**Kick-off: right above-knee prosthetic leg with an electronically controlled knee**

Our clinics fit active amputees who go down stairs step over step, walk on slopes and kneel at work. They need a complete leg, from socket to shoe, whose knee adapts its resistance at every step. We expect 300 a year, each fitted to one wearer.

**Wearer and loads**
- Body mass up to 125 kg: 1,226 N on the heel or on the toe, 150 mm ahead of the leg's axis. ISO 10328 applies, with 50 N m of twist.
- On stairs the knee must resist 150 N m between 60 and 80° of bend.
- It must bend to at least 120° for kneeling.
- It must change from free swing to firm support within 0.2 s.
- If power fails, the wearer must still be able to stand safely.

**Fit**
- First wearer: knee centre 510 mm and top of brim 940 mm above the floor, each within 10 mm; shoe EU 42. We supply a scan of the limb.
- Clinics set angles, 7° each way, with the standard undercut pyramid on an R28 dome and four M8 set screws. They set length with 34 mm tube.
- Under trousers, covered knee and calf stay within 115 mm across and 130 mm front to back.
- No more than 5.5 kg with shoe and sock.

**Daily use**
- Five days between charges, recharged overnight without opening anything.
- Seated wearers must be able to cross the shank to reach the shoe, and to change foot and shoe together without tools.
- Rain and sweat, but no swimming.

**Making it**
We are an orthopaedic machine shop. We can't lay up carbon laminate, and a tool must serve many wearers to pay for itself. Aim for a works cost under €9,000 per leg.

The designer's answer:

**What the leg must survive**

Toe loading rules the structure: 1,226 N × 0.150 m = 184 N m in the shank. Stairs rule the knee brake. Kneeling and fitting angles rule the clearances.

**1. Braking the knee: oil**

A friction brake with two faces at 35 mm radius and μ = 0.3 needs 150 / (2 × 0.3 × 0.035) = 7.1 kN of clamping, adjusted within 0.2 s. That asks for a strong actuator and a large battery. With oil, a small motor only turns a valve. The wearer's hip swings the shin.

A rotary vane damper would be compact, but its long flat edges are hard to seal. A cylinder takes stock round seals, so I choose a 24 mm piston on a 10 mm rod.

**2. Placing the crank**

The rod pin sits 17 mm behind and 18 mm above the knee axis; the damper swings on a pivot 170.5 mm below that axis. Dead centre falls at 139°, past the 122° stop, so the rod only goes in, by 43 mm.

- Force at the 230 bar relief valve: 452 mm² × 23 MPa = 10.4 kN.
- Lever 24.7 mm at 60° and 22.8 mm at 80°: 257 and 237 N m.
- Eye bush: 10.4 kN / (10 × 20 mm) = 52 MPa. Pivot bushes: 10.4 kN / (2 × 10 × 7 mm) = 74 MPa. Both are PTFE-lined, good for about 140 MPa at slow swing.
- Cylinder at 250 bar, where its wall is 4.5 mm: 25 × 12.5 / 4.5 = 69 MPa. Three times that at a port's edge, 207 MPa, is under half of 7075's yield of about 500 MPa; fatigue there must still be worked out.

The rod's volume moves a 20 mm sprung float by 43 × (10/20)² = 11 mm. The float has 17 mm of travel, for hot oil too. Its pressure also helps the knee straighten.

**3. Metering the oil**

Bending and straightening each get a hardened rotary core in a bronze sleeve. Opposite ports balance the side pressure. Ports meter the swing; tapering grooves meter stance. A 10 mm gearmotor covers the core's 122° in 122/900 = 0.14 s. If the stem seal drags with 4 N at 3 mm, it needs 0.012 N m; the motor gives an estimated 0.035.

**4. Frame and stops**

The damper stands between two walls of a milled 7075 frame. For the same stress as below, a single post 42 mm wide in front of the cylinder would have to be 20 mm thick: about 830 mm² of metal against 476. At the foot the walls are 7 × 34 mm each: 184,000 × 17 / 45,900 = 68 MPa nominal. An R14 corner leads them into a 16 mm floor.

The head turns with a hardened 12 mm shaft in lined bushes. At full extension its nose meets a 2 mm rubber pad. The frame's front wall lies 0.5 mm below the pad's face and takes hard loads, so they don't pull on the rod. The flexion stop has two bumpers and metal lands on the same principle. It stands at 122°, where the brake still gives 89 N m. At 135° only 23 N m would be left, and a rotator tilted back more than 1.5° on the knee would meet the damper first. The stop comes 13° earlier, but there the damper's top stands 4.6 mm further back, which takes about 2° of that. The rotator has 1.5 + 13 - 2 = 12.5° of room, for the 7° that clinics set.

**5. A socket for one person**

Laminate is ruled out, and a mould would serve one wearer once. The cost aim therefore decides for a frame sintered in PA12. Its struts swell to 19 mm to carry the toe load. A 3 mm LDPE inner socket is drawn over the limb's model; a valve expels air. The frame's floor is held between a bonded 7075 anchor and a plate by six M5 screws. Another M5 pinches the anchor on the receiver's thread. An M4 would hold an estimated 55 N m, barely more than the 50 N m of twist; the M5, in a lug 12 mm high, holds 55 × 14.2 / 8.8 = 89 N m.

**6. Crossing the shank, changing the foot**

Under the socket, a steel rotor runs between bronze rings and locks with a radial 5 mm plunger. At 20.5 mm radius, 50 N m gives 2.4 kN, or 126 MPa of shear; hardened 420 yields at over 700. An axial pin nearer the centre would carry more.

At the ankle, four screws would need a tool. A 7:24 steel taper, drawn in by a cross pin with a wing knob, centres itself and comes apart by hand. A dowel fixes its direction.

The foot's two carbon leaves are bought as a set for 125 kg.

**7. Power and leads**

Sensors take 24 mA × 6 h + 0.3 mA × 18 h, and the motors 40 mAh: about 190 mAh a day. A 1,000 mAh cell would give 5.3 days only while new and fully used. I take 1,500 mAh: 1,500 × 0.75 / 190 = 5.9 days on three quarters of the charge. A coil behind the calf charges it at 0.25 A in about six hours.

The board sits on the frame's front, the cell on its side. Motor leads cross to the frame near the damper's pivot, where they move least. The tube sensor has a plug and service loop. Below 3.45 V the valves go to safe stance; a 0.47 F capacitor does this if the cell fails.

**Making 300 a year**

- Milled 7075: knee head, frame, damper block, rod eye, anchor and plate, foot adapter. Inside corners take cutter radii; bearing seats are reamed in line.
- Turned 420, hardened: shafts, rod pin, piston rod, cores, rotator, socket receiver, pyramid studs, coupler top. Running faces are ground afterwards.
- Turned 7075: gland, piston, tube, tube receiver, accumulator cap, magnet cup; coupler base and ankle receiver also have milled flanges.
- Turned acetal, bronze and 303: suction valve, washers, float; rings and sleeves; coupler pin, button pin, valve couplers, brim nuts. Cross holes use jigs.
- Sintered PA12, without tools: socket frame, rotator cover and button, bearing caps, board tray and lid, battery case and floor, cable clips, coil holder, charging pad, shield, closures, knob.
- Moulded: TPU calf cover and knee cap, which repeat between wearers. The cover is slit so that it peels off its core.
- Thermoformed over a model of the limb in rigid foam, milled after the scan, then trimmed and drilled: inner socket.
- Pressed: coupler ring, silicone foot shell.
- Cut from sheet: rubber stops and soles, foam heel cushion.
- Built up from sheet rubber and ground by hand: ischial pad. It follows one wearer's socket, so a press tool would serve only that wearer.
- Coiled: lock and accumulator springs. Reflowed and varnished: both boards.
- Bought: leaves, bushes, seals, check, relief and air valves, oil plugs, gearmotors, cell, coil, load sensor, thermistor, magnets, dowels, screws, sock and shoe.

**Putting it together**

1. Fit check valves, relief valve, plugs and pivot bushes to the block, then sleeves, cores and motors.
2. Build rod, piston and gland; screw them in. Add float, spring and cap; fill under vacuum.
3. Press the bushes into the frame, bond the stops, and fit head, washers and shaft.
4. Insert the damper from behind; fit stub shafts and rod pin.
5. Fit caps, tube, electronics and leads; wrap the cover round and close it.
6. Build up foot, coupler, rotator and socket, and join them to the knee; align and tighten. Bond the knee cap to the cover last.

For service, the cover opens at its rear slit and the tube unclamps.

**Check against the brief**

| Target | Verdict |
|---|---|
| 125 kg, ISO 10328 | To be tested; the printed struts first, at an estimated 20 MPa, once their fatigue and creep are calculated |
| 50 N m twist | To be tested; the plunger has margin, and the anchor's clamp holds an estimated 89 N m; the tube's M5 clamp and the coupler's dowel need their own sums before release |
| 150 N m at 60–80° | Met for force: at least 237 N m; not yet shown for heat: how far long stairs warm and thin the oil has to be worked out |
| 120° bend | Met: 122°, but the stop's lands miss their margin (see below) |
| 0.2 s change | To be tested: 0.14 s at the motor's estimated speed, before sensing and start-up |
| Safe without power | To be tested: the capacitor holds at least 0.6 J, and setting the valves takes 0.1 J |
| Knee 510, brim 940 mm; shoe EU 42 | Met: 507.5 and about 945 mm; EU 42 |
| Pyramids, 7° each way; 34 mm tube | Met, with longer set screws past 2°; the rotator has 12.5° of room to tilt back |
| 115 × 130 mm | Met: about 100 × 115 mm |
| 5.5 kg | To be weighed: component budget 4.35 kg, but thick frames and steel joints point to 5.0 kg |
| Five days; overnight charge | Met: 5.9 days on three quarters of the charge, which leaves a quarter for ageing and for safe stance at 3.45 V; about six hours' charging through the pad on the calf |
| Cross the shank | Met: one button frees it |
| Foot change without tools | Met: seven turns of the knob |
| Rain and sweat | To be tested; board lid, battery case and bearing caps are bedded in sealant. Anchor plate, knee head, rod eye, accumulator cap, tube, tube receiver, coupler base and ankle receiver are still bare 7075 beside steel, and must be anodised |
| €9,000 | Not costed: parts and hours must be summed before release; served by the printed socket, bought leaves and stock seals |

Trade-offs, and what must change:
- The brake fades in deep kneeling: 99 N m at 120° and 89 N m at 122°, where the stop takes over. The stop's lands miss the margin they need: they work close to first yield by estimate, and must be worked out anew for half that stress. The model that follows doesn't have this yet, and it holds up the release.
- The limb model for the inner socket breaks the rule that a tool must serve many wearers. Its cost falls on one leg. Even milled from rigid foam after your scan, it serves one wearer: will you pay for one each time?
- Oil pressure holds the hanging shin straight with only about 0.6 N m, barely more than the shin's own pull. A swing trial with the shoe on must show that the shin arrives straight; if it doesn't, the accumulator needs a stronger spring.

design.py (build123d, millimetres) builds the pieces and their assembly, and ends with product, the parts list, where each made piece names the folder of its shop programs. Its other words: bodies: what moves as one, the first standing still; joins: how the copies of a body hold; joints: a tree, each at 0 in the pose drawn; after: joints that move first; holds_by: the pair that keeps a setting, or hand, or load; lifted: off the floor for this move; stops: copies that meet at the end of a range; loops: pins that close a linkage; followers: pushed along until they touch; springs: their two ends; cables: drawn only; order: each copy with the way it comes from, and how far; show: about six seconds of the product at work; stands: false if it is held, hung or bolted down; mounted: what a wall, door or bench holds; comes_out: pulls right out; along: threaded on before the wire is fixed; bends: pressed aside as the other moves; edge: stands at a table's edge; carries: the load of its use; yearly: how many are made in a year; spec: the ratings, loads, sizes and flows of such a product; drives: what moves each axis; harnesses: wires and cables with their ends, holds and runs, cut to length. Part 1 of 4:

FILE: design.py
"""Right above-knee prosthesis: suction socket, rotator, hydraulic microprocessor knee, foot coupler and spring foot in a sneaker.

x points to the toe, y to the wearer's other leg, z up.
"""
import math
from bisect import bisect
from functools import cache
from typing import NamedTuple

from build123d import *


AHEAD, BACK, INWARD, OUTWARD, UP, DOWN = (1, 0, 0), (-1, 0, 0), (0, 1, 0), (0, -1, 0), (0, 0, 1), (0, 0, -1)
SIDES = (1, -1)
QUARTERS = (0, 90, 180, 270)


class Drilling(NamedTuple):
    """A hole. kind: drill, flat (flat floor), ream, bore or tap; length: how far it is tapped or reamed; sink: its countersink;
    lead: the mouth of a seal's lead-in; core: its drill, where that leaves a shoulder."""
    at: tuple
    along: tuple
    d: float
    depth: float
    kind: str = "drill"
    length: float = 0
    pitch: float = 0
    sink: float = 0
    lead: float = 0
    core: float = 0


class Thread(NamedTuple):
    """A thread along a turned piece's z."""
    d: float
    pitch: float
    low: float
    high: float
    male: bool = True


def sin(degrees):
    return math.sin(math.radians(degrees))


def cos(degrees):
    return math.cos(math.radians(degrees))


def tan(degrees):
    return math.tan(math.radians(degrees))


# Fits, on the diameter
RUN = 0.04
PRESS = 0.03
DOWEL_PRESS = 0.012
EXPANDED = 0.025
BOND = 0.2
LEAD_IN = 30  # degrees from the axis, at the mouth of each sealed bore

# Modular pyramid and receiver, with four M8 set screws. The receiver's bore flares, so that the pyramid tilts 7 degrees each way
PYRAMID_NECK, PYRAMID_HIGH, PYRAMID_LEAN, PYRAMID_R, PYRAMID_FILLET = 11.5, 11, 14, 10.5, 1.5
DOME_R = 28
DOME_DROP = math.sqrt(DOME_R ** 2 - PYRAMID_R ** 2)
RECEIVER_THROAT_R, RECEIVER_BORE_R, RECEIVER_FLARE_Z, RECEIVER_SEAT_R, RECEIVER_DEEP, RECEIVER_R = 12, 14.5, 7.6, 16, 12.5, 21
ALIGN_Z, ALIGN_LONG = 7, 14  # past 2 degrees of tilt the fitter takes M8 x 16, past 4 M8 x 18 for the screw that goes in, so that 6 mm stay engaged
# Knee head and foot adapter carry their steel pyramids as pressed and pinned studs
STUD_D, STUD_LONG, STUD_COLLAR, STUD_PIN_D, STUD_PIN_LONG, STUD_PIN_Z = 18, 17, 2.5, 5, 32, -11
STUD_HOLE = Drilling((0, STUD_D / 2, STUD_PIN_Z), OUTWARD, STUD_PIN_D + 0.1, STUD_D + 1)


def dome_z(r):
    """Height of the dome at radius r, from the pyramid's root."""
    return math.sqrt(DOME_R ** 2 - r ** 2) - DOME_DROP


def stud_holes(root, half):
    """The seat of a pyramid stud, and the hole for its pin through a piece of that half width."""
    shank = STUD_LONG - STUD_COLLAR
    return [Drilling((0, 0, root), DOWN, 2 * PYRAMID_R + 0.5, STUD_COLLAR, "flat"), Drilling((0, 0, root - STUD_COLLAR), DOWN, STUD_D, shank + 0.4, "bore", sink=STUD_D + 1.2),
            Drilling((0, half, root + STUD_PIN_Z), OUTWARD, STUD_PIN_D, 2 * half + 2, "ream", 2 * half + 1, sink=STUD_PIN_D + 0.6)]


MOUTH_Z = dome_z(RECEIVER_SEAT_R)
ALIGN_FACES = [Rot(0, 0, a) * Pos(PYRAMID_NECK / 2 + ALIGN_Z * tan(PYRAMID_LEAN), 0, ALIGN_Z) * Rot(0, 90 + PYRAMID_LEAN, 0) for a in QUARTERS]
ALIGN_HOLES = [Drilling(tuple((f * Pos(0, 0, 15)).position), tuple(-Plane(f).z_dir), 8, 17, "tap", 14.5, 1.25) for f in ALIGN_FACES]

# Heights above the floor
KNEE_Z = 515
ROTATOR_Z = KNEE_Z + DOME_DROP
ROTATOR_HIGH = 33
RECEIVER_Z = ROTATOR_Z + ROTATOR_HIGH
RECEIVER_SHOULDER = 11
ANCHOR_Z = RECEIVER_Z + RECEIVER_SHOULDER
ANCHOR_STEP = 3
SOCKET_Z = ANCHOR_Z + ANCHOR_STEP
COUPLER_Z, COUPLER_ROOT, COUPLER_DEEP = 233, 12, 24
ANKLE_HIGH = 18
ANKLE_Z = COUPLER_Z - COUPLER_DEEP - ANKLE_HIGH

# Socket. Rows: z, rear, front, outer side, inner side, fullness, taper. Lines: (degrees from the front toward the inner side, z)
SOCKET_ROWS = [(-10, -22, 17, -17, 17, 2, 0), (0, -29, 31, -29, 30, 2, 0), (21, -35, 53, -45, 50, 2, 0), (51, -45, 71, -57, 62, 2.1, 0), (81, -54, 75, -63, 70, 2.2, 0),
               (141, -69, 76, -68, 79, 2.3, 0), (201, -83, 78, -76, 85, 2.4, 0), (261, -92, 82, -85, 92, 2.6, 0), (301, -94, 86, -85, 98, 2.7, 0), (375, -99, 90, -81, 110, 2.7, 0)]
ISCHIAL_FLARE = (108, 30, 205, 6.5)  # middle, spread, start, size
# The frame's wall. Rows: z, between the struts, outer strut, inner strut's front and rear
# The struts swell inward, thicker than a laminate, so that the toe load's 184 N m pull about 20 MPa in them
FRAME_WALLS = [(0, 5, 5, 12, 5), (30, 5, 7, 14, 8), (70, 5, 14, 16, 13), (110, 5, 19, 15, 13), (160, 4, 18, 13, 11), (195, 4, 7, 11, 9), (230, 4, 4, 4, 8),
               (280, 4, 4, 4, 5), (375, 4, 4, 4, 4)]
STRUTS = [(-5, 0), (46, 2), (80, 3), (122, 3), (155, 0), (195, 0), (245, 1), (275, 1), (330, 0)]  # degrees, which wall
INNER_WALL, SOCKET_GAP = 3, 0.3
SOCKET_FLOOR, END_R, DRAW_TILT = 32, 22, (5.5, 1.5, 0)  # the limb's model and the inner socket draw along the outer wall, which leans in
INNER_FLOOR = SOCKET_FLOOR + SOCKET_GAP / 2
BRIM = [(3, 282), (20, 278), (35, 269), (50, 253), (72, 231), (86, 244), (97, 264), (110, 268), (124, 259), (139, 232), (160, 203), (180, 198), (196, 207), (206, 240), (214, 298),
        (230, 338), (258, 356), (286, 341), (305, 309), (330, 288)]
FRAME_TRIM = [(0, 265), (20, 261), (38, 247), (62, 224), (76, 220), (88, 235), (98, 254), (110, 259), (123, 250), (135, 227), (145, 208), (160, 192), (178, 186), (196, 191),
              (208, 218), (217, 284), (233, 326), (258, 346), (281, 336), (293, 312), (308, 285), (330, 271)]
FRONT_WINDOW = [(-74, 243), (-60, 239), (-40, 228), (-5, 221), (20, 212), (37, 196), (47, 160), (45, 122), (31, 103), (18, 88), (-8, 84), (-38, 85), (-64, 90), (-79, 108),
                (-84, 150), (-86, 205), (-83, 233)]
REAR_WINDOW = [(128, 168), (143, 157), (160, 145), (183, 140), (205, 150), (220, 168), (233, 180), (243, 169), (245, 125), (239, 80), (225, 68), (200, 64), (168, 61), (138, 63),
               (127, 85), (123, 125), (122, 158)]
ISCHIAL_PAD = (82, 136, 222, 5)  # from and to what angle, its skirt's z, thickness. The frame's ear rises under it and carries the ischium
BRIM_SCREWS = [(22, 238), (286, 285), (227, 243)]
BRIM_SEAT, BRIM_GRIP, BRIM_NUT_D, BRIM_NUT_HEAD, BRIM_NUT_CROWN, BRIM_SCREW_LONG = 0.4, 6.9, 6, 15, 1.5, 5
BRIM_BARREL = BRIM_GRIP - 0.5
BRIM_NUT_HOLE = Drilling((0, 0, BRIM_BARREL), DOWN, 4, 7, "tap", 5.8, 0.7)  # blind, so that no screw reaches the skin
BRIM_KEY_HOLES = [Drilling((s * 4, 0, -BRIM_NUT_CROWN), UP, 1.5, 0.7) for s in SIDES]  # for a pin spanner
# The valve's housing goes in from inside, where its flange runs out thin on a flat of the wall. The nut presses an O-ring on wall and housing
VALVE_AT, VALVE_SUNK, VALVE_D, VALVE_HIGH, VALVE_FLANGE, VALVE_BORE, VALVE_GLAND = (55, 68), 20, 34, 23, 1.6, 11, 2
VALVE_THREAD = Thread(24, 1, VALVE_HIGH - 10, VALVE_HIGH)
VALVE_NUT_THREAD = Thread(24, 1, VALVE_HIGH - 8, VALVE_HIGH, False)
PLUG_SEAT = Thread(16, 1.5, VALVE_HIGH - 8.6, VALVE_HIGH - 2, False)
PLUG_THREAD = Thread(16, 1.5, -7, -2)
PLUG_D, PLUG_HEAD, PLUG_FLUTES, FLUTE_D, FLUTE_DEEP, AIR_VALVE_D, VALVE_FLOOR = 22, 5, 8, 5, 1.2, 6, VALVE_HIGH - 10.5
VALVE_NUT_HOLES = [Drilling((s * 14.3, 0, VALVE_HIGH), DOWN, 1.5, 2.5) for s in SIDES]
VALVE_HOUSING_HOLES = [Drilling((s * 8.5, 0, -INNER_WALL - VALVE_FLANGE), UP, 2, 2.5) for s in SIDES]  # for a pin spanner

ANCHOR_D, ANCHOR_NECK_D, ANCHOR_HIGH, ANCHOR_TURN = 52, 45, 25, 58
PLATE_D, PLATE_THICK, PLATE_BOSS_D, PLATE_TOP = 60, 3.5, 7.5, ANCHOR_STEP + SOCKET_FLOOR
LUG_REACH, LUG_HALF, LUG_HIGH, PINCH_X, SLIT = 32.5, 8, 12, 27, 3.2
# Only the collar is slit. A saw cut frees its two jaws from the bonded and bolted spigot, and they stand clear of frame and epoxy
JAW_ARC, JAW_CUT, JAW_ROOM, SAW_D, SAW_ORBIT, SAW_ARC = 115, 2, 1.2, 32, 32, 95
ANCHOR_SCREWS = [(22 * cos(a), 22 * sin(a)) for a in range(30, 360, 60)]
PLATE_HOLES = [Drilling((x, y, PLATE_TOP), DOWN, 5.3, PLATE_TOP - ANCHOR_HIGH + 0.5, sink=11.2) for x, y in ANCHOR_SCREWS]
ANCHOR_THREAD = Thread(36, 1.5, RECEIVER_SHOULDER + 2.5, RECEIVER_SHOULDER + 20)
ANCHOR_HOLES = [Drilling((0, 0, ANCHOR_HIGH), DOWN, ANCHOR_THREAD.d, ANCHOR_HIGH + 6, "tap", ANCHOR_HIGH + 3, ANCHOR_THREAD.pitch),
                *[Drilling((x, y, ANCHOR_HIGH), DOWN, 5, 12.5, "tap", 11, 0.8) for x, y in ANCHOR_SCREWS]]
ANCHOR_PINCH = [Drilling((PINCH_X, -LUG_HALF - 6, LUG_HIGH / 2), INWARD, 9, 6, "flat"), Drilling((PINCH_X, -LUG_HALF, LUG_HIGH / 2), INWARD, 5.3, LUG_HALF - 0.5),
                Drilling((PINCH_X, SLIT / 2, LUG_HIGH / 2), INWARD, 5, 9.3, "tap", 8, 0.8)]

# Rotator, from the knee pyramid's root
HOUSING_R, HOUSING_BORE_R, HOUSING_NECK_R, HOUSING_LOW, HOUSING_TOP = 24.3, 21, 21.5, 10, 27.6
# All faces of the stack are ground after hardening, the two rings last, as a pair, to the measured gap: the end play holds to 0.01
RACE, RACE_LIP, END_PLAY = 1, 1, 0.03
ROTOR_R, ROTOR_NECK_R, ROTOR_THICK = 20, 17, 7.4
ROTOR_LOW = RECEIVER_DEEP + RACE
LOCK_Z = ROTOR_LOW + ROTOR_THICK / 2
CAP_LOW = ROTOR_LOW + ROTOR_THICK + RACE + END_PLAY  # the housing's shoulder: the cap is tightened on it and leaves the rotor its end play
CAP_HIGH = HOUSING_TOP - CAP_LOW
LOCK_D, LOCK_TRAVEL, LOCK_LONG, LOCK_FLOOR = 5, 3.7, 14, -4
LOCK_SPRING_LONG = HOUSING_R - LOCK_LONG - LOCK_FLOOR
LOCK_SPARE, BUTTON_SPARE = 0.3, 0.6
LOCK_SPRING = (4.6, 0.6)  # outside, wire
RING_R, ARM_END, BUTTON_END, BUTTON_PIN_LONG = 26.5, 40, 51, 22
ARM_ROWS = [(RING_R, 27, 22, 4), (ARM_END + 1, 17, 14.5, 5.5)]  # y, wide, high, corner
HOUSING_THREAD = Thread(45, 1, CAP_LOW + 1, HOUSING_TOP, False)
CAP_THREAD = Thread(45, 1, 1.2, CAP_HIGH)
HOUSING_HOLES = [Drilling((0, HOUSING_R, LOCK_Z), OUTWARD, LOCK_D, 7, "ream", 5)]
ROTOR_HOLES = [Drilling((0, ROTOR_R, LOCK_Z), OUTWARD, LOCK_D, ROTOR_R - LOCK_FLOOR, "ream", 17)]
CAP_HOLES = [Drilling((s * 19.6, 0, CAP_HIGH), DOWN, 2.5, 2.5) for s in SIDES]

# Knee, from the centre of its dome
FLEXION = 122
AXIS_X, AXIS_Z = -5, -7.5  # so far under the crank pin that the rod goes in over the whole bend and never reaches dead centre
CRANK_X, CRANK_Z = -22, 10.5
PIVOT_X, PIVOT_Z = 3, -178


def swung(x, z, angle):
    """Where a point of the head lies in the frame, with the knee bent by an angle."""
    x, z = x - AXIS_X, z - AXIS_Z
    return AXIS_X + x * cos(angle) - z * sin(angle), AXIS_Z + x * sin(angle) + z * cos(angle)


def damper_long(angle):
    """From the damper's pivot to the crank pin, with the knee bent by an angle."""
    return math.dist(swung(CRANK_X, CRANK_Z, angle), (PIVOT_X, PIVOT_Z))


HEAD_HALF, HEAD_TOP, HEAD_FRONT, HUB_LOW, HUB_HALF = 22, 20.5, 20, AXIS_Z - 15.5, 5
FORK_BACK, FORK_R, FORK_HEEL_Z, FORK_SLOPE, FORK_ROOT, FORK_HALF, FORK_FLOOR = -34, 10, 7, 25, -18, 11.2, -16
EYE_POCKET_X, EYE_POCKET_R = -12.3, 3.2  # the rod's eye lies in a pocket under the dome's rim
SHAFT_D, SHAFT_HALF, KNEE_BUSH_D, KNEE_BUSH_WIDE, PIN_D, BUSH_D = 12, 32.5, 16, 10, 10, 12
KNEE_PLAY = 0.2  # along the shaft, between head, thrust washers and cheeks, whose widths scatter by 0.18 at worst
MAGNET_D, MAGNET_SEAT_D, MAGNET_HIGH, CUP_D, CUP_HIGH = 6, 6.1, 3, 8, 4.5
HEAD_HOLES = [Drilling((AXIS_X, HEAD_HALF, AXIS_Z), OUTWARD, SHAFT_D, 2 * HEAD_HALF + 2, "ream", 2 * HEAD_HALF + 1, sink=SHAFT_D + 0.8),
              Drilling((CRANK_X, HEAD_HALF, CRANK_Z), OUTWARD, PIN_D, 2 * HEAD_HALF + 2, "ream", 2 * HEAD_HALF + 1, sink=PIN_D + 0.8), *stud_holes(DOME_DROP, HEAD_HALF)]
PIN_SCREW_Y = 16.5
HEAD_SET_HOLES = [Drilling((AXIS_X, 0, HUB_LOW), UP, 6, 16, "tap", 14, 1), *[Drilling((CRANK_X, s * PIN_SCREW_Y, HEAD_TOP), DOWN, 4, 9, "tap", 7.2, 0.7) for s in SIDES]]
SHAFT_FLAT, PIN_GROOVE, PIN_GROOVE_WIDE = 5.4, 0.6, 4.4
HEAD_DOME_R = math.sqrt(DOME_R ** 2 - HEAD_TOP ** 2)
# Flexion stop: the heel of each ear of the fork lands on a thin rubber pad on a lug of the frame, and 1 degree further on the lug's land beside it, well before a rotator tilted back 7 degrees meets the damper
BUMP_THICK, BUMP_HIGH, BUMP_WIDE, BUMP_IN, BUMP_GIVE, BUMP_LAND_IN = 3, 10, 4.5, 10.5, 0.5, 15.5
BUMP_X, BUMP_Z = swung(FORK_BACK + FORK_R, FORK_HEEL_Z, FLEXION)
BUMP_SEAT, BUMP_LAND, BUMP_LOW, BUMP_TOP = BUMP_X + FORK_R + BUMP_THICK, BUMP_X + FORK_R + BUMP_GIVE, BUMP_Z - BUMP_HIGH / 2, BUMP_Z + BUMP_HIGH / 2
# Extension stop: the head's nose lands on a hard rubber pad on the frame's ledge, and 1 degree further on the front wall. The piston never tops out
NOSE_X, NOSE_THICK, NOSE_ROOT, NOSE_FILLET = 30.5, 5, 14.5, 6.2
LEDGE_X, LEDGE_LOW, STOP_THICK, STOP_GIVE = 21, -12, 2, 0.5

CHEEK_IN, CHEEK_OUT, CHEEK_R, CHEEK_BACK = 23, 33, 18, -17
CHEEK_TOP, CHEEK_CORNER, CHEEK_WAIST = AXIS_Z + CHEEK_R, (CHEEK_BACK, -16, 4), (-7, -23, 6.5)
WALL_IN, WALL_OUT, PAD_OUT = 21, 25, 28
FRONT_IN, FRONT_OUT = 28.7, 32
FRONT_LOW, FRONT_CORNER = -105, 3.2  # the front wall tapers to a blunt lower edge, 1.5 thick
FLOOR_Z, FLOOR_THICK, CLAMP_Z, CLAMP_R, CLAMP_BACK, CLAMP_HALF = -204, 16, -244, 20.5, -30, 10
FOOT_BACK, FOOT_FRONT, FOOT_TOP, FLOOR_FILLET, CLAMP_FILLET = -19.5, 14.5, FLOOR_Z + 6.5, 14, 2  # the walls run into the floor at full width: under 120 MPa at the toe load's 184 N m
TUBE_D, TUBE_WALL, TUBE_TOP = 34, 2.5, -210  # 34 mm modular tube
CLAMP_SCREW = (-24.5, 7, -225)
EDGE_LOW, EDGE_TOP = (19, -160), (FRONT_OUT, -96)
EDGE_LEAN = math.degrees(math.atan2(EDGE_TOP[0] - EDGE_LOW[0], EDGE_TOP[1] - EDGE_LOW[1]))
FRAME_SIDE = [(FRONT_OUT, 2.5, 3), (0, CHEEK_TOP, 12), (CHEEK_BACK, CHEEK_TOP, 10), CHEEK_CORNER, CHEEK_WAIST, (CHEEK_WAIST[0], -42, 20), (-26, -100, 20), (-26, -140, 20),
              (FOOT_BACK, FOOT_TOP), (FOOT_FRONT, FOOT_TOP), (*EDGE_LOW, 100), EDGE_TOP]
FRAME_FRONT = [(CHEEK_OUT, 20), (CHEEK_OUT, AXIS_Z - CHEEK_R), (29, -33, 9), (29, -62), (WALL_OUT, -74, 9), (WALL_OUT, -150, 9), (PAD_OUT, -162), (PAD_OUT, -192), (26, FLOOR_Z),
               (CLAMP_R + CLAMP_FILLET + 0.2, FLOOR_Z - FLOOR_THICK), (CLAMP_R + CLAMP_FILLET, CLAMP_Z)]
ROOM_FILLET = 6.5
FRAME_ROOM = [(CHEEK_IN, LEDGE_LOW, ROOM_FILLET), (CHEEK_IN, BUMP_TOP, ROOM_FILLET), (BUMP_IN, BUMP_TOP), (BUMP_IN, BUMP_LOW), (CHEEK_IN, BUMP_LOW, ROOM_FILLET),
              (CHEEK_IN, -48, 7), (WALL_IN, -54), (WALL_IN, FLOOR_Z, FLOOR_FILLET)]
FRAME_WINDOW = (0, -118, 58, 18)
SIDE_CAP_D, SIDE_CAP_HIGH, SIDE_CAP_SCREWS = 35, 4, [(4, s * 12) for s in SIDES]
COVER_SCREW_Y, COVER_SCREW_Z, COVER_BOSS = 25, -57, 10
STUB_HEAD_D, STUB_HEAD_HIGH, STUB_LONG, STUB_KEY, STUB_FILLET, PIVOT_BUSH_LONG = 17, 2.5, 15, 5, 0.5, 7
STUB_THREAD = Thread(12, 1, WALL_IN - PAD_OUT + 0.3, -1.5)

# Electronics
BOARD_WIDE, BOARD_LONG, BOARD_THICK, BOARD_Z = 37, 74, 1.6, -48
BOARD_HOLES = [(x, y) for x in (-14.5, 14.5) for y in (33, -25)]
TRAY_WIDE, TRAY_LONG, TRAY_WALL, TRAY_FLOOR, BOARD_LIFT, TRAY_HIGH, LID_THICK = 41.6, 92, 1.6, 1.2, 2.6, 9.4, 1.4
# Lid, battery case and both bearing caps are bedded in sealant, and the boards are varnished. The plugs lie inside the tray; each lead fills its notch, which a peg of the lid shuts
LEAD_D, NOTCH_Z, VENT_D, VENT_PATCH = 1.9, 5.8, 6, (10, 0.3)
BOARD_SOCKETS = {"J1": (14.8, -1, LEAD_D), "J2": (-8.4, -1, LEAD_D), "J3": (3.45, -1, 3.2), "J4": (-15.25, -1, 1.6), "J5": (4, 1, LEAD_D)}  # across, end, notch
ANGLE_BOARD = (20, 15, 0.8)
ANGLE_BOARD_LIFT, BOARD_R, LID_SCREW_SUNK = 2, 1.5, 0.6
CASE_WALL, CASE_PLAY, CASE_EAR, CASE_EAR_WIDE, CASE_SCREWS, BATTERY_LEAD_Z = 1.4, 0.5, 1.4, 9.5, [(-11, -36), (25.5, 22)], -18
CASE_FLOOR, CASE_NOTCH = 1.2, 3  # the case is sealed all round on a floor of its own, which bridges the frame's window
CLIP_BORE, CLIP_LIFT, CLIP_LONG = 3, 2.8, 4
FRONT_BEADS = (FRONT_LOW + 1.5 - EDGE_LOW[1]) / cos(EDGE_LEAN)  # along the slanted front: the leads are held just above the wall's lower edge
BEEPER_AT, COIL_LEAD_AT = (-11, 3), (11, 0)
BATTERY, BATTERY_X, BATTERY_Z = (40, 6, 60), -1, -108
PAD_X, PAD_Z, PAD_LEAN, PAD_D, PAD_DEEP, HOLDER_THICK, COIL_D, COIL_THICK, HOLDER_EAR, HOLDER_HIGH, HOLDER_BEVEL = -43.5, -175, 16.5, 42, 4.4, 4, 34, 2.4, 2, 10, 2.8
HOLDER_SCREWS = [Drilling((-11, s * PAD_OUT, -168), (0, -s, 0), 2.5, 10, "tap", 8.5, 0.45) for s in SIDES]  # near the walls' neutral axis
FRAME_HOLES = [Drilling((AXIS_X, CHEEK_OUT, AXIS_Z), OUTWARD, KNEE_BUSH_D, 2 * CHEEK_OUT + 2, "ream", 2 * CHEEK_OUT + 1, sink=KNEE_BUSH_D + 1),
               *[Drilling((PIVOT_X, s * PAD_OUT, PIVOT_Z), (0, -s, 0), STUB_THREAD.d, 11, "tap", 9, STUB_THREAD.pitch) for s in SIDES],
               *[Drilling((AXIS_X + x, s * CHEEK_OUT, AXIS_Z + z), (0, -s, 0), 3, 7.5, "tap", 6, 0.5) for s in SIDES for x, z in SIDE_CAP_SCREWS],
               *[Drilling((FRONT_OUT, s * COVER_SCREW_Y, COVER_SCREW_Z), BACK, 3, 10, "tap", 8, 0.5) for s in SIDES],
               *[Drilling((FRONT_OUT, x, BOARD_Z + y), BACK, 2.5, 5.5, "tap", 4.4, 0.45) for x, y in BOARD_HOLES],
               *HOLDER_SCREWS,
               *[Drilling((BATTERY_X + x, WALL_OUT, BATTERY_Z + z), OUTWARD, 2.5, 6.5, "tap", 5.2, 0.45) for x, z in CASE_SCREWS],
               Drilling((CLAMP_SCREW[0], WALL_IN, CLAMP_SCREW[2]), OUTWARD, 9, WALL_IN - CLAMP_SCREW[1], "flat"),
               Drilling(CLAMP_SCREW, OUTWARD, 5.5, 6.5),
               Drilling((CLAMP_SCREW[0], -SLIT / 2, CLAMP_SCREW[2]), OUTWARD, 5, 13, "tap", 11, 0.8),
               Drilling((0, 0, CLAMP_Z), UP, 28, FLOOR_Z - CLAMP_Z + 3, "flat"),
               Drilling((0, 0, CLAMP_Z), UP, TUBE_D, TUBE_TOP - CLAMP_Z, "bore")]

# Damper, from its lower pivot along the rod
DAMPER_LONG = damper_long(0)
DAMPER_LEAN = math.degrees(math.atan2(CRANK_X - PIVOT_X, CRANK_Z - PIVOT_Z))
STROKE = DAMPER_LONG - damper_long(FLEXION)
BLOCK_HALF, BLOCK_FRONT, BLOCK_BACK, BLOCK_LOW, BLOCK_TOP, BULGE_LOW, STEM_HALF = 20, 17, -36, -14, 122.5, 30, 13.5
BLOCK_FRONT_R, BLOCK_BACK_R = 10, 6
BLOCK_BEVEL = [(-16, BLOCK_TOP), (-22.5, BLOCK_TOP - 6)]  # room for the rotator at full bend
BLOCK_SIDE = [(STEM_HALF, BLOCK_LOW), (STEM_HALF, BULGE_LOW - 6, 8), (BLOCK_FRONT, BULGE_LOW + 6), (BLOCK_FRONT, BLOCK_TOP), *BLOCK_BEVEL, (BLOCK_BACK, 90, 20),
              (BLOCK_BACK, BULGE_LOW), (-STEM_HALF, BULGE_LOW), (-STEM_HALF, BLOCK_LOW)]
FIN_GAP, FIN_FLOOR, FIN_SLANT, FIN_LONG = 3, 16, 25, 36
FIN_ENDS = [(-9, 93 + 6 * k) for k in range(5)]
SHIELD_THICK, SHIELD_HALF, SHIELD_LOW, SHIELD_TOP = 1.3, 16, 62, 114
SHIELD_SCREW = Drilling((BLOCK_BACK, 0, 81), AHEAD, 3, 7, "tap", 5.6, 0.5)
BORE_D, BORE_FLOOR, ROD_D, PILOT_D = 24, 47.3, 10, 25
PISTON_LOW, PISTON_HIGH, HEADROOM = 92.5, 11, 4
PISTON_SEAL, PISTON_BAND = (19.1, 2.6, 2.2), (21, 8, 4)  # groove's diameter, its middle, its width; the seal's is that of ISO 7425-1
PISTON_SEAL_SQUEEZE = 0.7  # on the diameter
PISTON_TOP = PISTON_LOW + PISTON_HIGH
GLAND_DEEP, GLAND_D, GLAND_HIGH, GLAND_CHAMFER = BLOCK_TOP - PISTON_TOP - HEADROOM, 30, 3.5, 1.5  # at full stroke the eye clears the wiper by 3.7
GLAND_SEAL_Z, GLAND_BORED, STORE_BORED = -12.4, 9, 8.2
GLAND_GROOVE_D, GLAND_SEAL_ROOM, BACKUP_THICK, BACKUP_SCARF = 22.6, 2, 1, 30  # the O-ring has a scarf-cut back-up ring on its dry side
ROD_GUIDE, ROD_SEAL, WIPER = (16, 8), (15, 4), (16, 3)  # their seats in the gland: across, long
EYE_R, EYE_HALF, EYE_NECK, EYE_NECK_HALF = 9, 11, 16.5, 7
ROD_LONG, ROD_LEAD = DAMPER_LONG - EYE_NECK - PISTON_TOP, 1.2
# The float lies behind both valves and is vented at its back, so its seal bears only the spring's pressure, under 12 bar
# Filled at 20 C, the float has 4 mm in reserve for cold oil. The rod takes 11 mm of its travel, and the rest takes the 28 mL of oil up to 115 C
STORE_D, STORE_TOP, FLOAT_LOW, FLOAT_HIGH, FLOAT_TRAVEL, STORE_CAP_HIGH = 20, 34.5, 24, 6.5, 17, 5
STORE_CUP_D, STORE_CUP_DEEP, STORE_CAP_THICK = 21.4, 9, 1.5  # the cap is a cup that seats the spring below the block
STORE_CAP_LOW = -STORE_CUP_DEEP - STORE_CAP_THICK
FLOAT_PLAY, FLOAT_GLAND = 0.25, 1.65  # the acetal float grows more than its bore, and still slides at 115 C
STORE_SPRING_LONG = FLOAT_LOW - BLOCK_LOW + STORE_CUP_DEEP
# For filling, an M3 screw through the cap holds the float at its level against the spring; it comes out when the fill screw is tight
FLOAT_THREAD = Thread(3, 0.5, FLOAT_TRAVEL - STORE_SPRING_LONG, FLOAT_TRAVEL - STORE_SPRING_LONG + 9, False)
FLOAT_HOLE = Drilling((0, 0, FLOAT_THREAD.low), UP, FLOAT_THREAD.d, 11, "tap", FLOAT_THREAD.high - FLOAT_THREAD.low, FLOAT_THREAD.pitch)
VALVE_X, VALVE_Y, SLEEVE_D, SLEEVE_NOSE, SLEEVE_CUP, CORE_D, CORE_TOP, CORE_COLLAR = -26, 9, 10, 24, 14, 6, 23, 3
OIL_D, RISER_X, PORT_Z, RETURN_Z, REFILL_Z, STORE_FEED_Z = 4, -16, 47.5, 56.5, 68, 37.3
UPPER_PORT_Z = PISTON_TOP + HEADROOM / 2
UPPER_PORT_X = -25.5  # it starts on a spot face in the block's slanted back, under the shield
BORE_TOP = UPPER_PORT_Z - 2  # the upper port opens into the gland's wider seat, so that the piston's seal never touches it
MOTOR_D, MOTOR_LONG, MOTOR_NOSE, MOTOR_SHAFT_D, MOTOR_SHAFT_LONG, MOTOR_FLAT = 10, 28, 4, 2, 4.8, 0.75
DOG_D, DOG_HIGH, TANG_WIDE, TANG_HIGH, DOG_SCREW_Z, TANG_PLAY = 7, 6.5, 2, 2.2, 2.4, 0.04
PLUG_LONG, BIG_PLUG_D, BIG_PLUG_LONG, CHECK_D, CHECK_LONG, CHECK_SUNK = 4, 6, 6.5, 5.5, 7.3, 11.3
CORE_WAY_D, STEM_SEAL_Z, SLEEVE_SEAL_Z, SEAT_DEEP, DOG_WASHER = 3.6, 8, 12, 30, 0.5
SLEEVE_LEAD = (6.7, 1)  # the stem seal's lead-in: mouth, depth
RELIEF_LONG, RELIEF_X, CHECK_X = 10, 5, -3
STORE_SPRING = (18.5, 2.5)  # outside, wire. Its pressure on the rod is the extension assist, which keeps the hanging shin straight
GLAND_THREAD = Thread(27, 1, -6.5, -1.6)
STORE_THREAD = Thread(22, 1, 1.5, STORE_CAP_HIGH)
ROD_THREADS = [Thread(8, 1, -10, -1.6), Thread(8, 1, ROD_LONG + 1.6, ROD_LONG + 10)]
PISTON_THREAD = Thread(8, 1, 0, PISTON_HIGH, False)
SLEEVE_THREAD = Thread(8, 0.5, -SLEEVE_CUP, 5.5 - SLEEVE_CUP, False)
RISER_SPOT = Drilling((RISER_X, -VALVE_Y, BLOCK_TOP), DOWN, 6, 4, "flat")  # the riser's upper plug sits below the bevel, in a full wall
OIL_WAYS = [Drilling((BLOCK_BACK, VALVE_Y, PORT_Z), AHEAD, 3, 32),  # under the piston to the flexion valve
            Drilling((BLOCK_BACK, -VALVE_Y, PORT_Z), AHEAD, 3, RISER_X - BLOCK_BACK),  # riser to the extension valve
            Drilling((BLOCK_BACK, -VALVE_Y, REFILL_Z), AHEAD, 3, RISER_X - BLOCK_BACK),  # return to riser, through a check valve
            Drilling((VALVE_X, BLOCK_HALF, RETURN_Z), OUTWARD, 3.6, BLOCK_HALF + VALVE_Y - 2),  # both valves to the return
            Drilling((UPPER_PORT_X, -VALVE_Y, UPPER_PORT_Z), AHEAD, 3, 21.5),  # above the piston to riser
            Drilling((RISER_X, -VALVE_Y, BULGE_LOW), UP, 3.6, 45), Drilling((RISER_X, -VALVE_Y, BLOCK_TOP - RISER_SPOT.depth), DOWN, 3.6, 45),  # riser, from both ends
            Drilling((VALVE_X, 0, BULGE_LOW), UP, 3.6, RETURN_Z - BULGE_LOW + 0.6)]  # return
PORT_SPOT = Drilling((UPPER_PORT_X - 5, -VALVE_Y, UPPER_PORT_Z), AHEAD, 7, 5, "flat")
STORE_FEED = Drilling((BLOCK_BACK, 0, STORE_FEED_Z), AHEAD, 3, CHECK_X - BLOCK_BACK)  # return to accumulator
FILL_PORT, FILL_SEAL = STORE_FEED._replace(d=5, depth=7.6, kind="tap", length=6.2, pitch=0.8), 1
PLUGS = [(BIG_PLUG_D, BIG_PLUG_LONG, 0.2) if way.at[2] == REFILL_Z else (OIL_D, PLUG_LONG, 0.2) for way in OIL_WAYS]  # across, long, sunk
PLUG_SEATS = [way._replace(d=d, depth=sunk + long + 1, kind="ream", length=sunk + long + 0.2) for way, (d, long, sunk) in zip(OIL_WAYS, PLUGS)]
REFILL_SEAT = OIL_WAYS[2]._replace(d=CHECK_D, depth=CHECK_SUNK + CHECK_LONG + 0.9, kind="ream", length=CHECK_SUNK + CHECK_LONG, core=CHECK_D - 0.5)
VALVE_HOLES = [*[Drilling((VALVE_X, s * VALVE_Y, BULGE_LOW), UP, SLEEVE_D, SEAT_DEEP, "ream", SLEEVE_NOSE + 1, lead=SLEEVE_D + 0.9) for s in SIDES],
               Drilling((VALVE_X, -VALVE_Y, BULGE_LOW + SEAT_DEEP), UP, 2.5, REFILL_Z - BULGE_LOW - SEAT_DEEP)]
PIVOT_SEATS = [Drilling((0, s * BLOCK_HALF, 0), (0, -s, 0), BUSH_D, PIVOT_BUSH_LONG + 1.3, "ream", PIVOT_BUSH_LONG + 0.6, sink=BUSH_D + 0.8) for s in SIDES]
BLOCK_HOLES = [Drilling((0, 0, BLOCK_TOP), DOWN, GLAND_THREAD.d, GLAND_BORED, "tap", GLAND_BORED - 1.6, GLAND_THREAD.pitch),
               Drilling((0, 0, BLOCK_TOP - GLAND_BORED), DOWN, PILOT_D, BLOCK_TOP - GLAND_BORED - BORE_TOP, "bore", lead=PILOT_D + 0.8),
               Drilling((0, 0, BORE_TOP), DOWN, BORE_D, BORE_TOP - BORE_FLOOR, "bore", lead=BORE_D + 0.8),
               Drilling((0, 0, BLOCK_LOW), UP, STORE_THREAD.d, STORE_BORED, "tap", STORE_BORED - 1.6, STORE_THREAD.pitch),
               Drilling((0, 0, BLOCK_LOW + STORE_BORED), UP, STORE_D, STORE_TOP - BLOCK_LOW - STORE_BORED, "bore", lead=STORE_D + 0.8)]
PROBE_SEAT = Drilling((RISER_X, VALVE_Y, BULGE_LOW), UP, 3.1, 12)
# The check valve and the relief valve stand on shoulders in the cylinder's floor, where the pressure seats them
FLOOR_SEATS = [*[Drilling((x, 0, BORE_FLOOR), DOWN, CHECK_D, long + 0.2, "ream", long, core=CHECK_D - 0.5) for x, long in ((CHECK_X, CHECK_LONG), (RELIEF_X, RELIEF_LONG))],
               *[Drilling((x, 0, BORE_FLOOR), DOWN, OIL_D, BORE_FLOOR - STORE_TOP + 1) for x in (CHECK_X, RELIEF_X)]]
EYE_HOLES = [Drilling((0, EYE_HALF, 0), OUTWARD, BUSH_D, 2 * EYE_HALF + 2, "ream", 2 * EYE_HALF + 1, sink=BUSH_D + 0.6),
             Drilling((0, 0, -EYE_NECK), UP, 8, EYE_NECK, "tap", EYE_NECK - 2, 1)]
PISTON_HOLES = [Drilling((0, s * 6.8, 0), UP, 3, 4) for s in SIDES]  # a pin spanner tightens the piston against the eye, and with it both of the rod's threads
GLAND_HOLES = [Drilling((0, s * 11.3, GLAND_HIGH), DOWN, 3, 2.2) for s in SIDES]
STORE_CAP_HOLES = [Drilling((0, s * 4.8, STORE_CAP_LOW), UP, 3, 3) for s in SIDES]  # vents, which also take a pin spanner
STORE_CAP_BORE = FLOAT_THREAD.d + 0.4
# Each valve has two opposite ports, so that the pressure does not push its core aside. They meter the swing, up to 50 degrees.
# From there two tapering grooves meter the stance: at 60 degrees a second the knee brakes 20 N m with the core at 70 degrees, and 140 N m at 97. At 115 they are shut
METER_WIDE, METER_DEEP, METER_ARC, VALVE_SHUT = 0.5, 0.6, 90, 122
METER_FLOOR = [((CORE_D / 2 - METER_DEEP * (1 - k)) * cos(METER_ARC * k), -(CORE_D / 2 - METER_DEEP * (1 - k)) * sin(METER_ARC * k)) for k in (0.15, 0.6, 1)]
SLEEVE_PORT = Drilling((SLEEVE_D / 2, 0, PORT_Z - BULGE_LOW), BACK, 2.5, SLEEVE_D + 1)
CORE_PORT = Drilling((CORE_D / 2, 0, PORT_Z - BULGE_LOW), BACK, 2.5, CORE_D + 1)
DOG_HOLE = Drilling((DOG_D / 2, 0, DOG_SCREW_Z), BACK, 2, 4, "tap", 3.4, 0.4)

# Protector. Rows: z, front, half of the front facet, half width, the side facet's front and rear, rear, half of the rear facet, crown
COVER_WALL = 2.5
CALF_ROWS = [(-247, 23, 9.5, 23, 9.5, -10, -25, 10, 0.08), (-232, 25, 10.5, 26.5, 11, -14, -35, 15, 0.07), (-215, 27.5, 11.5, 30.5, 13, -15, -36, 18, 0.06),
             (-195, 30.5, 13, 35, 14, -15, -37, 22, 0.06),
             (-160, 36.5, 15, 42.5, 14, -17, -47, 24, 0.06), (-130, 42, 17, 47.5, 14, -20, -55, 26, 0.06), (-110, 44.5, 18, 49, 15, -22, -58, 28, 0.06),
             (-88, 47, 21, 47.5, 18, -19, -44, 32, 0.06),
             (-66, 48, 22, 42.5, 26, -14, -28, 33, 0.04), (-48, 48.5, 24, 37.5, 33, -8, -17, 33, 0), (-34, 48.5, 24, 37.5, 33, -6, -11.5, 33, 0),
             (-20, 48.5, 24, 37.5, 33, -6, -11, 33, 0)]
KNEE_CAP_ROWS = [(-54, 51.2, 25.1, 40.2, 34.1, -30, -45, 30, 0), (-40, 51.2, 25.1, 40.2, 34.1, -30, -45, 30, 0), (-20, 53.5, 25, 40.2, 35, -30, -45, 30, 0),
                 (2, 55, 25, 40, 36, -30, -45, 30, 0),
                 (14, 54, 24, 39.7, 35, -30, -45, 30, 0), (22.2, 51.5, 23, 39, 33, -30, -45, 30, 0)]
KNEE_CAP_SIDE = [(60, -51), (60, 30), (-8, 30), (-8, 23), (-15.5, 16, 10), (-15.5, -11, 14), (-11, -19, 10), (-11, -30)]
SEAM_LAP, RELIEF = 6, 0.4
KNEE_CAP_BORDER = [(14, 30), (-20, 30), (-20, -3), (-11, 1), (-11, 13, 8), (-2, 16, 6), (11, 16, 4)]
CALF_BAND = (-62, 38, 16)  # z, wide, high
OPENING_HALF, OPENING_LOW = 27, -101
CLOSURES = [(-55.4, -133, 13.5), (-36.4, -222, 3)]  # x, z, lean
CLOSURE_WIDE, CLOSURE_HIGH, CLOSURE_GRIP, PEG_D, PEG_Y = 31, 12, 3, 5, 8

# Foot coupler, from its parting face; four M6 on the 36 mm square below
TUBE_RECEIVER_HIGH, TUBE_RECEIVER_TOP, TUBE_SPIGOT, TUBE_SEAM = 10, 18, 30, 0.5
# The receiver's neck has no step: it blends into a long cone, on which the tube's mouth is bonded
TUBE_NECK_Z, TUBE_NECK_R, TUBE_FILLET, TUBE_SCARF, ROOF_Z = 15, 9, 4, 16, 10.7
TUBE_LOW = COUPLER_Z + COUPLER_ROOT + TUBE_RECEIVER_TOP
TUBE_LONG = KNEE_Z + TUBE_TOP - TUBE_LOW
SENSOR_D, SENSOR_LOW, SENSOR_HIGH = 20, 14, 12
# The hollow steel spigot is a 7:24 taper that seats together with its face. The pin's cone bears below the middle of its countersink and draws both tight
COUPLER_R, SPIGOT_D, SPIGOT_LONG, SPIGOT_TAPER, SPIGOT_FILLET, SPIGOT_BORE, SPIGOT_BORE_TOP, PIN_DRAW = 22, 28, 23, 7 / 24, 1, 16, 3, 0.3
FOUR_HOLES = [(18 * s, 18 * k) for s in SIDES for k in SIDES]
FLANGE, FLANGE_R, FLANGE_THICK, ANKLE_FLANGE_THICK = 51.5, 7.7, 10, 6
SCALLOP_D = 16
DOWEL_D, DOWEL_LONG, DOWEL_OUT, KNOB_HUB_R, KNOB_PIN_D = 4, 12, 3.5, 7, 2.5
DOWEL_X, LOCK_PIN_Z, LOCK_PIN_TURNS, KNOB_Y, KNOB_TILT = -18.3, -9, 7, 32, 40
COUPLER_MAGNET = (5, 3)


def taper_r(z):
    return (SPIGOT_D + z * SPIGOT_TAPER) / 2


LOCK_PIN_Y, LOCK_PIN_SINK, RING_SEAM = taper_r(LOCK_PIN_Z), 7.6, 0.6
RING_ROWS = [(0, 49, 48, 23), (-2.5, 57, 54, 23), (-7, 63.5, 58.5, 22.5), (-14, 66, 60, 21), (-22, 63, 58.5, 17), (-30, 55, 55, 9.5)]  # z, length, width, corner
LOCK_PIN_THREAD = Thread(8, 1.25, 2, 11.5)
LOCK_PIN_LONG = KNOB_Y + 5 - LOCK_PIN_Y
KNOB_PIN_Z = LOCK_PIN_LONG - 3
LOCK_PIN_HOLE = Drilling((3, 0, KNOB_PIN_Z), BACK, KNOB_PIN_D, 8, "ream", 7)
COUPLER_TOP_HOLES = [Drilling((DOWEL_X, 0, 0), UP, DOWEL_D + 0.1, DOWEL_OUT + 0.4), Drilling((0, LOCK_PIN_Y + 0.7, LOCK_PIN_Z + PIN_DRAW), OUTWARD, 5, 7, sink=LOCK_PIN_SINK + 1.4)]
COUPLER_BASE_HOLES = [Drilling((-DOWEL_X, 0, 0), DOWN, COUPLER_MAGNET[0] + 0.1, COUPLER_MAGNET[1] + 0.1, "flat"), Drilling((DOWEL_X, 0, 0), DOWN, DOWEL_D, 10, "ream", DOWEL_LONG - DOWEL_OUT),
                      *[Drilling((x, y, FLANGE_THICK - COUPLER_DEEP), DOWN, 6, FLANGE_THICK + 4, "tap", FLANGE_THICK + 2, 1) for x, y in FOUR_HOLES]]
COUPLER_PIN_HOLE = Drilling((0, COUPLER_R, LOCK_PIN_Z), OUTWARD, 8, 16, "tap", 13.5, 1.25)
ANKLE_HOLES = [Drilling((x, y, ANKLE_HIGH - ANKLE_FLANGE_THICK), UP, 6.6, ANKLE_FLANGE_THICK + 0.5, sink=13.44) for x, y in FOUR_HOLES]

# Foot. Its two leaves are a bought carbon-epoxy spring set, graded for the wearer's weight and tested to ISO 10328
SHANK_THICK, LEAF_THICK, TOE_THICK, LEAF_R, LEAF_X, LEAF_TOP, LEAF_LOW, LEAF_TOE, LEAF_HALF = 11.5, 10.5, 5, 66, -17, 164, 36, 178, 21
HEEL_THICK, HEEL_BACK, HEEL_FRONT, HEEL_HALF = 8, -62, 104, 23
BED_Z, BALL_X, BALL_HALF, HEEL_SOLE, TOE_SOLE = LEAF_LOW - HEEL_THICK, 140, 28, range(124, 237, 8), range(-60, 61, 8)
SOLE_BOLTS, SHANK_BOLTS = (68, 90), (153, 133)
ADAPTER_LOW, ADAPTER_HALF, ADAPTER_DOME_R, ADAPTER_STEP, ADAPTER_WEB, ADAPTER_FILLET = 122, 17, 20, -28, 4, 5
ADAPTER_SLOT = (-2, -22, 16, 4, 2)  # x, z, long, wide, deep
ADAPTER_HOLES = [*[Drilling((LEAF_X, 0, z - ANKLE_Z), AHEAD, 8, 17.5, "tap", 15.5, 1.25) for z in SHANK_BOLTS], *stud_holes(0, ADAPTER_HALF)]
HEEL_HOLES = [Drilling((x, 0, 0), UP, 6.6, HEEL_THICK + 1, sink=13.44) for x in SOLE_BOLTS]

LEAF_HOLES = [*[Drilling((x, 0, LEAF_LOW), UP, 6.6, LEAF_THICK + 1) for x in SOLE_BOLTS], *[Drilling((LEAF_X - SHANK_THICK, 0, z), AHEAD, 8.5, SHANK_THICK + 1) for z in SHANK_BOLTS]]
CUSHION_WIDE = 25

# Shoe last. Rows as for the socket; lines are (degrees from the toe, z), on one side for sole and collar, all round for the cuff
LAST_ROWS = [(-4, -77, 192, -45, 45, 2.8, 0.17), (17, -77, 204, -47, 47, 2.8, 0.17), (36, -76, 203, -48, 49, 2.8, 0.16), (51, -75, 191, -47, 49, 2.7, 0.1),
             (63, -73, 164, -46, 47, 2.6, 0.02),
             (76, -70, 130, -44, 45, 2.5, -0.04), (98, -62, 94, -42, 43, 2.5, -0.06), (122, -51, 60, -39, 41, 2.6, -0.02), (142, -43, 35, -33, 35, 2.8, 0),
             (160, -40, 25, -30, 32, 3, 0), (195, -39, 25, -29, 31, 3, 0)]
TREAD, INSOLE_Z, UPPER_WALL, SOCK_WALL, SHELL_WALL, LAYER_GAP, WELT = 4, 17, 2.6, 1.2, 2.2, 0.2, 4
SOLE_LINE = [(0, 27), (35, 24), (80, 23), (110, 29), (135, 39), (180, 43)]
COLLAR_LINE = [(0, 120), (45, 121), (70, 119), (96, 100), (113, 87), (124, 95), (138, 120), (156, 125), (180, 117)]
SHELL_TOP = 108
CUFF_LINE = [(0, 155), (70, 159), (115, 174), (150, 178), (185, 163), (230, 160), (290, 159)]


# Sketches and features that several pieces share

def outline(corners, plane=Plane.XY):
    """A polygon from corners (u, v) or (u, v, radius)."""
    with BuildSketch(plane, mode=Mode.PRIVATE) as sketch:
        with BuildLine():
            Polyline([c[:2] for c in corners], close=True)
        make_face()
        for u, v, radius in (c for c in corners if len(c) == 3):
            fillet(sketch.vertices().sort_by_distance((u, v, 0))[0], radius)
    return sketch.sketch


def both_sides(half):
    """The corners of a symmetric outline from those of its right half."""
    return [*half, *[(-u, *rest) for u, *rest in reversed(half)]]


def left_and_right(half):
    return [*half, *[(x, -y, *r) for x, y, *r in reversed(half)]]


def rounded(wide, high, radius, plane=Plane.XY):
    with BuildSketch(plane, mode=Mode.PRIVATE) as sketch:
        RectangleRounded(wide, high, radius)
    return sketch.sketch


def profile(*steps):
    """Half section of a turned piece: corners (r, z) or (r, z, chamfer); a bare number between two corners is an arc's radius."""
    with BuildSketch(Plane.XZ, mode=Mode.PRIVATE) as sketch:
        with BuildLine():
            last, radius = steps[0][:2], 0
            for step in (*steps[1:], steps[0]):
                if not isinstance(step, tuple):
                    radius = step
                    continue
                RadiusArc(last, step[:2], radius) if radius else Line(last, step[:2])
                last, radius = step[:2], 0
        make_face()
        for r, z, size in (s for s in steps if isinstance(s, tuple) and len(s) == 3):
            chamfer(sketch.vertices().sort_by_distance((r, z, 0))[0], size)
    return sketch.sketch


def groove(r, floor_r, z, wide):
    """Four corners of a groove in a profile that runs upward; with a negative width, downward."""
    return (r, z - wide / 2), (floor_r, z - wide / 2), (floor_r, z + wide / 2), (r, z + wide / 2)


def post(d, low, high, at=Pos(), mode=Mode.ADD):
    """A cylinder from low to high along the z of a place."""
    with Locations(at * Pos(0, 0, (low + high) / 2)):
        Cylinder(d / 2, high - low, mode=mode)


def bore(d, low, high, at=Pos()):
    post(d, low, high, at, Mode.SUBTRACT)


def slab(xs, ys, zs, at=Pos(), mode=Mode.ADD):
    """A box between limits in x, y and z."""
    with Locations(at * Pos(sum(xs) / 2, sum(ys) / 2, sum(zs) / 2)):
        Box(*(abs(b - a) for a, b in (xs, ys, zs)), mode=mode)


def arc_cut(orbit, angle, wide, low, high, at=Pos()):
    """A slot that runs about z, so many degrees to each side of x."""
    with BuildSketch(Plane(at).offset(low), mode=Mode.PRIVATE) as slot:
        SlotArc(Edge.make_circle(orbit, start_angle=-angle, end_angle=angle), wide)
    extrude(slot.sketch, high - low, dir=UP, mode=Mode.SUBTRACT)


def mouth(hole):
    """The place at a hole's mouth, with z into the hole."""
    return Plane(hole.at, z_dir=hole.along).location


def pilot(hole):
    """The drill that a hole starts with."""
    return hole.core or round(hole.d - {"tap": hole.pitch, "ream": 0.2}.get(hole.kind, 0), 2)


def drill(*holes):
    for hole in holes:
        bore(pilot(hole), 0, hole.depth, mouth(hole))
        if hole.length:
            bore(hole.d, 0, hole.length, mouth(hole))
        if hole.sink:
            with Locations(mouth(hole)):
                Cone(hole.sink / 2, 0.5, hole.sink / 2 - 0.5, align=(Align.CENTER, Align.CENTER, Align.MIN), mode=Mode.SUBTRACT)
        if hole.lead:
            with Locations(mouth(hole)):
                Cone(hole.lead / 2, hole.lead / 2 - 1, 1 / tan(LEAD_IN), align=(Align.CENTER, Align.CENTER, Align.MIN), mode=Mode.SUBTRACT)


def receiver_seat():
    """The corners of a receiver's hollow face, from its bore to its mouth."""
    return (RECEIVER_BORE_R, RECEIVER_FLARE_Z), (RECEIVER_THROAT_R, dome_z(RECEIVER_THROAT_R)), DOME_R, (RECEIVER_SEAT_R, MOUTH_Z)


def dome(r, root, high=PYRAMID_HIGH):
    """The corners from a dome's rim to the axis, over the round blank of its pyramid if that has a height."""
    return (r, root + dome_z(r)), -DOME_R, (PYRAMID_R, root), *[(PYRAMID_R, root + high)] * bool(high), (0, root + high)


def cut_pyramid(root):
    """The four undercut faces of a pyramid, rounded at their roots."""
    high = PYRAMID_HIGH + 1
    wedge = [(PYRAMID_NECK / 2, root, PYRAMID_FILLET), (PYRAMID_R + 2, root), (PYRAMID_R + 2, root + high), (PYRAMID_NECK / 2 + high * tan(PYRAMID_LEAN), root + high)]
    for angle in QUARTERS:
        extrude(outline(wedge, Plane.XZ.rotated((0, 0, angle))), PYRAMID_R + 1, both=True, mode=Mode.SUBTRACT)


# Sculpted surfaces

def blend(rows, u):
    """The row at u, on curves that pass through the rows and never overshoot them."""
    k = min(max(bisect([r[0] for r in rows], u) - 1, 0), len(rows) - 2)
    step = rows[k + 1][0] - rows[k][0]
    t = (u - rows[k][0]) / step

    def slope(j, i):
        p, q = ((rows[n + 1][i] - rows[n][i]) / (rows[n + 1][0] - rows[n][0]) for n in (max(j - 1, 0), min(j, len(rows) - 2)))
        return step * 2 * p * q / (p + q) if p * q > 0 else 0

    return [(1 + 2 * t) * (1 - t) ** 2 * rows[k][i] + t * (1 - t) ** 2 * slope(k, i) + t * t * (3 - 2 * t) * rows[k + 1][i] + t * t * (t - 1) * slope(k + 1, i) for i in range(1,
                                                                                                                                                                               len(rows[0]))]


def height(line, angle):
    """The z of a closed line at an angle."""
    return blend([(a + turn, z) for turn in (-360, 0, 360) for a, z in line], angle)[0]


def all_round(line):
    return [*line, *[(360 - a, z) for a, z in reversed(line[1:-1])]]


class Skin:
    """A limb-like surface through rows of oval sections. A point on it is an angle, a height and a distance outward, which may be a function of both."""
    AROUND, UPWARD, SEAM, RISE = 144, 40, 85, 6

    def __init__(self, rows, flare=None, fair=0.25):
        self.rows, self.flare, self.fair = rows, flare, fair

    def centre(self, z):
        rear, front, outer, inner = blend(self.rows, z)[:4]
        return Vector((rear + front) / 2, (outer + inner) / 2, z)

    def on(self, angle, z):
        rear, front, outer, inner, full, taper = blend(self.rows, z)
        r = (abs(cos(angle)) ** full + abs(sin(angle)) ** full) ** (-1 / full)
        u, v, flare = r * cos(angle), r * sin(angle), 0
        if self.flare:
            middle, spread, start, size = self.flare
            flare = size * math.exp(-((angle % 360 - middle) / spread) ** 2) * (max(z - start, 0) / 50) ** 2
        return Vector((rear + front + u * (front - rear)) / 2 + flare * cos(angle), (outer + inner + v * (inner - outer) * (1 + taper * u)) / 2 + flare * sin(angle), z)

    def normal(self, angle, z):
        return (self.on(angle + 2, z) - self.on(angle - 2, z)).cross(self.on(angle, z + 3) - self.on(angle, z - 3)).normalized()

    def at(self, angle, z, out=0):
        return self.on(angle, z) + self.normal(angle, z) * (out(angle, z) if callable(out) else out)

    def place(self, angle, z, out=0):
        return Plane(self.at(angle, z, out), z_dir=self.normal(angle, z)).location

    def wall(self, line, out, floor, end=0):
        """One face from a level floor up to a line, with its lower and upper edge. end: the radius in which it rises from the floor."""
        ribs = []
        for k in range(self.AROUND):
            angle, low = (self.SEAM + 360 * k / self.AROUND) % 360, floor
            for _ in range(4):
                low += floor + end * cos(self.RISE) - (self.at(angle, low, out) - self.normal(angle, low) * end).Z
            top, normal = height(line, angle), self.normal(angle, low)
            rib = [self.at(angle, low + (top - low) * n / self.UPWARD, out) for n in range(self.UPWARD + 1)]
            if end:
                level, sweep = Vector(normal.X, normal.Y).normalized(), normal.get_angle(Vector(DOWN)) - self.RISE
                rib[:0] = [rib[0] + (level * sin(t) + Vector(DOWN) * cos(t) - normal) * end for t in (self.RISE + sweep * n / 8 for n in range(8))]
            ribs.append([Vector(rib[0].X, rib[0].Y, floor), *rib[1:]])
        face = Face.make_surface_from_array_of_points([*ribs, ribs[0]], tol=self.fair, min_deg=3)
        return face, *sorted((e for e in face.edges() if e.is_closed), key=lambda e: e.position_at(0).Z)

    def filling(self, out, low, high, end=0):
        """All that lies within a distance from the surface, between two levels."""
        side, *edges = self.wall([(0, high)], out, low, end)
        return Solid(Shell([side, *(Face.make_surface(Wire([edge])) if k else Face(Wire([edge])) for k, edge in enumerate(edges))])).fix()

    def cup(self, line, outer, inner, bottom, floor, lands=1, ends=(0, 0)):
        """A wall between two distances from the surface, closed below, with radii outside and inside. Its rim follows the line, rounded in so many lands."""
        (outside, base, outer_rim), (inside, bed, inner_rim) = self.wall(line, outer, bottom, ends[0]), self.wall(line, inner, floor, ends[1])
        shares = [k / self.AROUND for k in range(self.AROUND + 1)]
        near, far = ([Vector(rim.geom_adaptor().Value(1 - u)) for u in shares[:-1]] for rim in (outer_rim, inner_rim))
        lifts = [(b - a).cross(near[(k + 1) % self.AROUND] - near[k - 1]).normalized() * (b - a).length / 2 for k, (a, b) in enumerate(zip(near, far))]
        turns = [180 * k / lands for k in range(1, lands)]
        rims = [outer_rim, *(Edge.make_spline([(a + b) / 2 + (a - b) / 2 * cos(t) + lift * sin(t) for a, b, lift in zip(near, far, lifts)], periodic=True,
                                              parameters=shares) for t in turns), inner_rim]
        return Solid(Shell([Face(Wire([base])), outside, *(Face.make_surface_from_curves(a, b) for a, b in zip(rims, rims[1:])), inside, Face(Wire([bed]))])).fix()

    def patch(self, rungs, inner, outer):
        """A panel that lies on the surface. Each rung (angle, z, angle, z) crosses it from edge to edge."""
        rows = [(k, *rung) for k, rung in enumerate(rungs)]
        fine = [blend(rows, k / 8) for k in range(8 * len(rows) - 7)]
        under, over = (Face.make_surface_from_array_of_points([[self.at(a + (b - a) * k / 24, y + (z - y) * k / 24, out) for k in range(25)] for a, y, b, z in fine], tol=0.15,
                                                              min_deg=3)
                       for out in (inner, outer))
        edges = [Face.make_surface_from_curves(a, b) for a, b in zip(under.edges(), over.edges())]
        return Solid(Shell([under, over, *edges])).fix()

    def window(self, line):
        """What a saw takes out that follows a closed line and points at the limb's axis."""
        axis = self.centre(sum(z for _, z in line) / len(line))
        rays = [self.on(a, z) - Vector(axis.X, axis.Y, z) for a, z in line]
        way = (rays[line.index(min(line))].normalized() + rays[line.index(max(line))].normalized()).normalized()
        steps = [0]
        for a, b in zip(line, [*line[1:], line[0]]):
            steps.append(steps[-1] + (self.on(*a) - self.on(*b)).length)
        path = Edge.make_spline([self.on(a, z) for a, z in line], periodic=True, parameters=steps)
        points = [path.position_at(k / 72) for k in range(72)]
        spokes = [(hub := Vector(axis.X, axis.Y, p.Z), p - hub) for p in points]
        ends = [Edge.make_spline([hub + ray * (far / ray.dot(way)) for hub, ray in spokes], periodic=True, parameters=list(range(73))) for far in (8, 110)]
        return Solid(Shell([Face.make_surface_from_curves(*ends), *(Face(Wire([end])) for end in ends)])).fix()


SOCKET = Skin(SOCKET_ROWS, ISCHIAL_FLARE, 0.15)
LAST = Skin(LAST_ROWS)
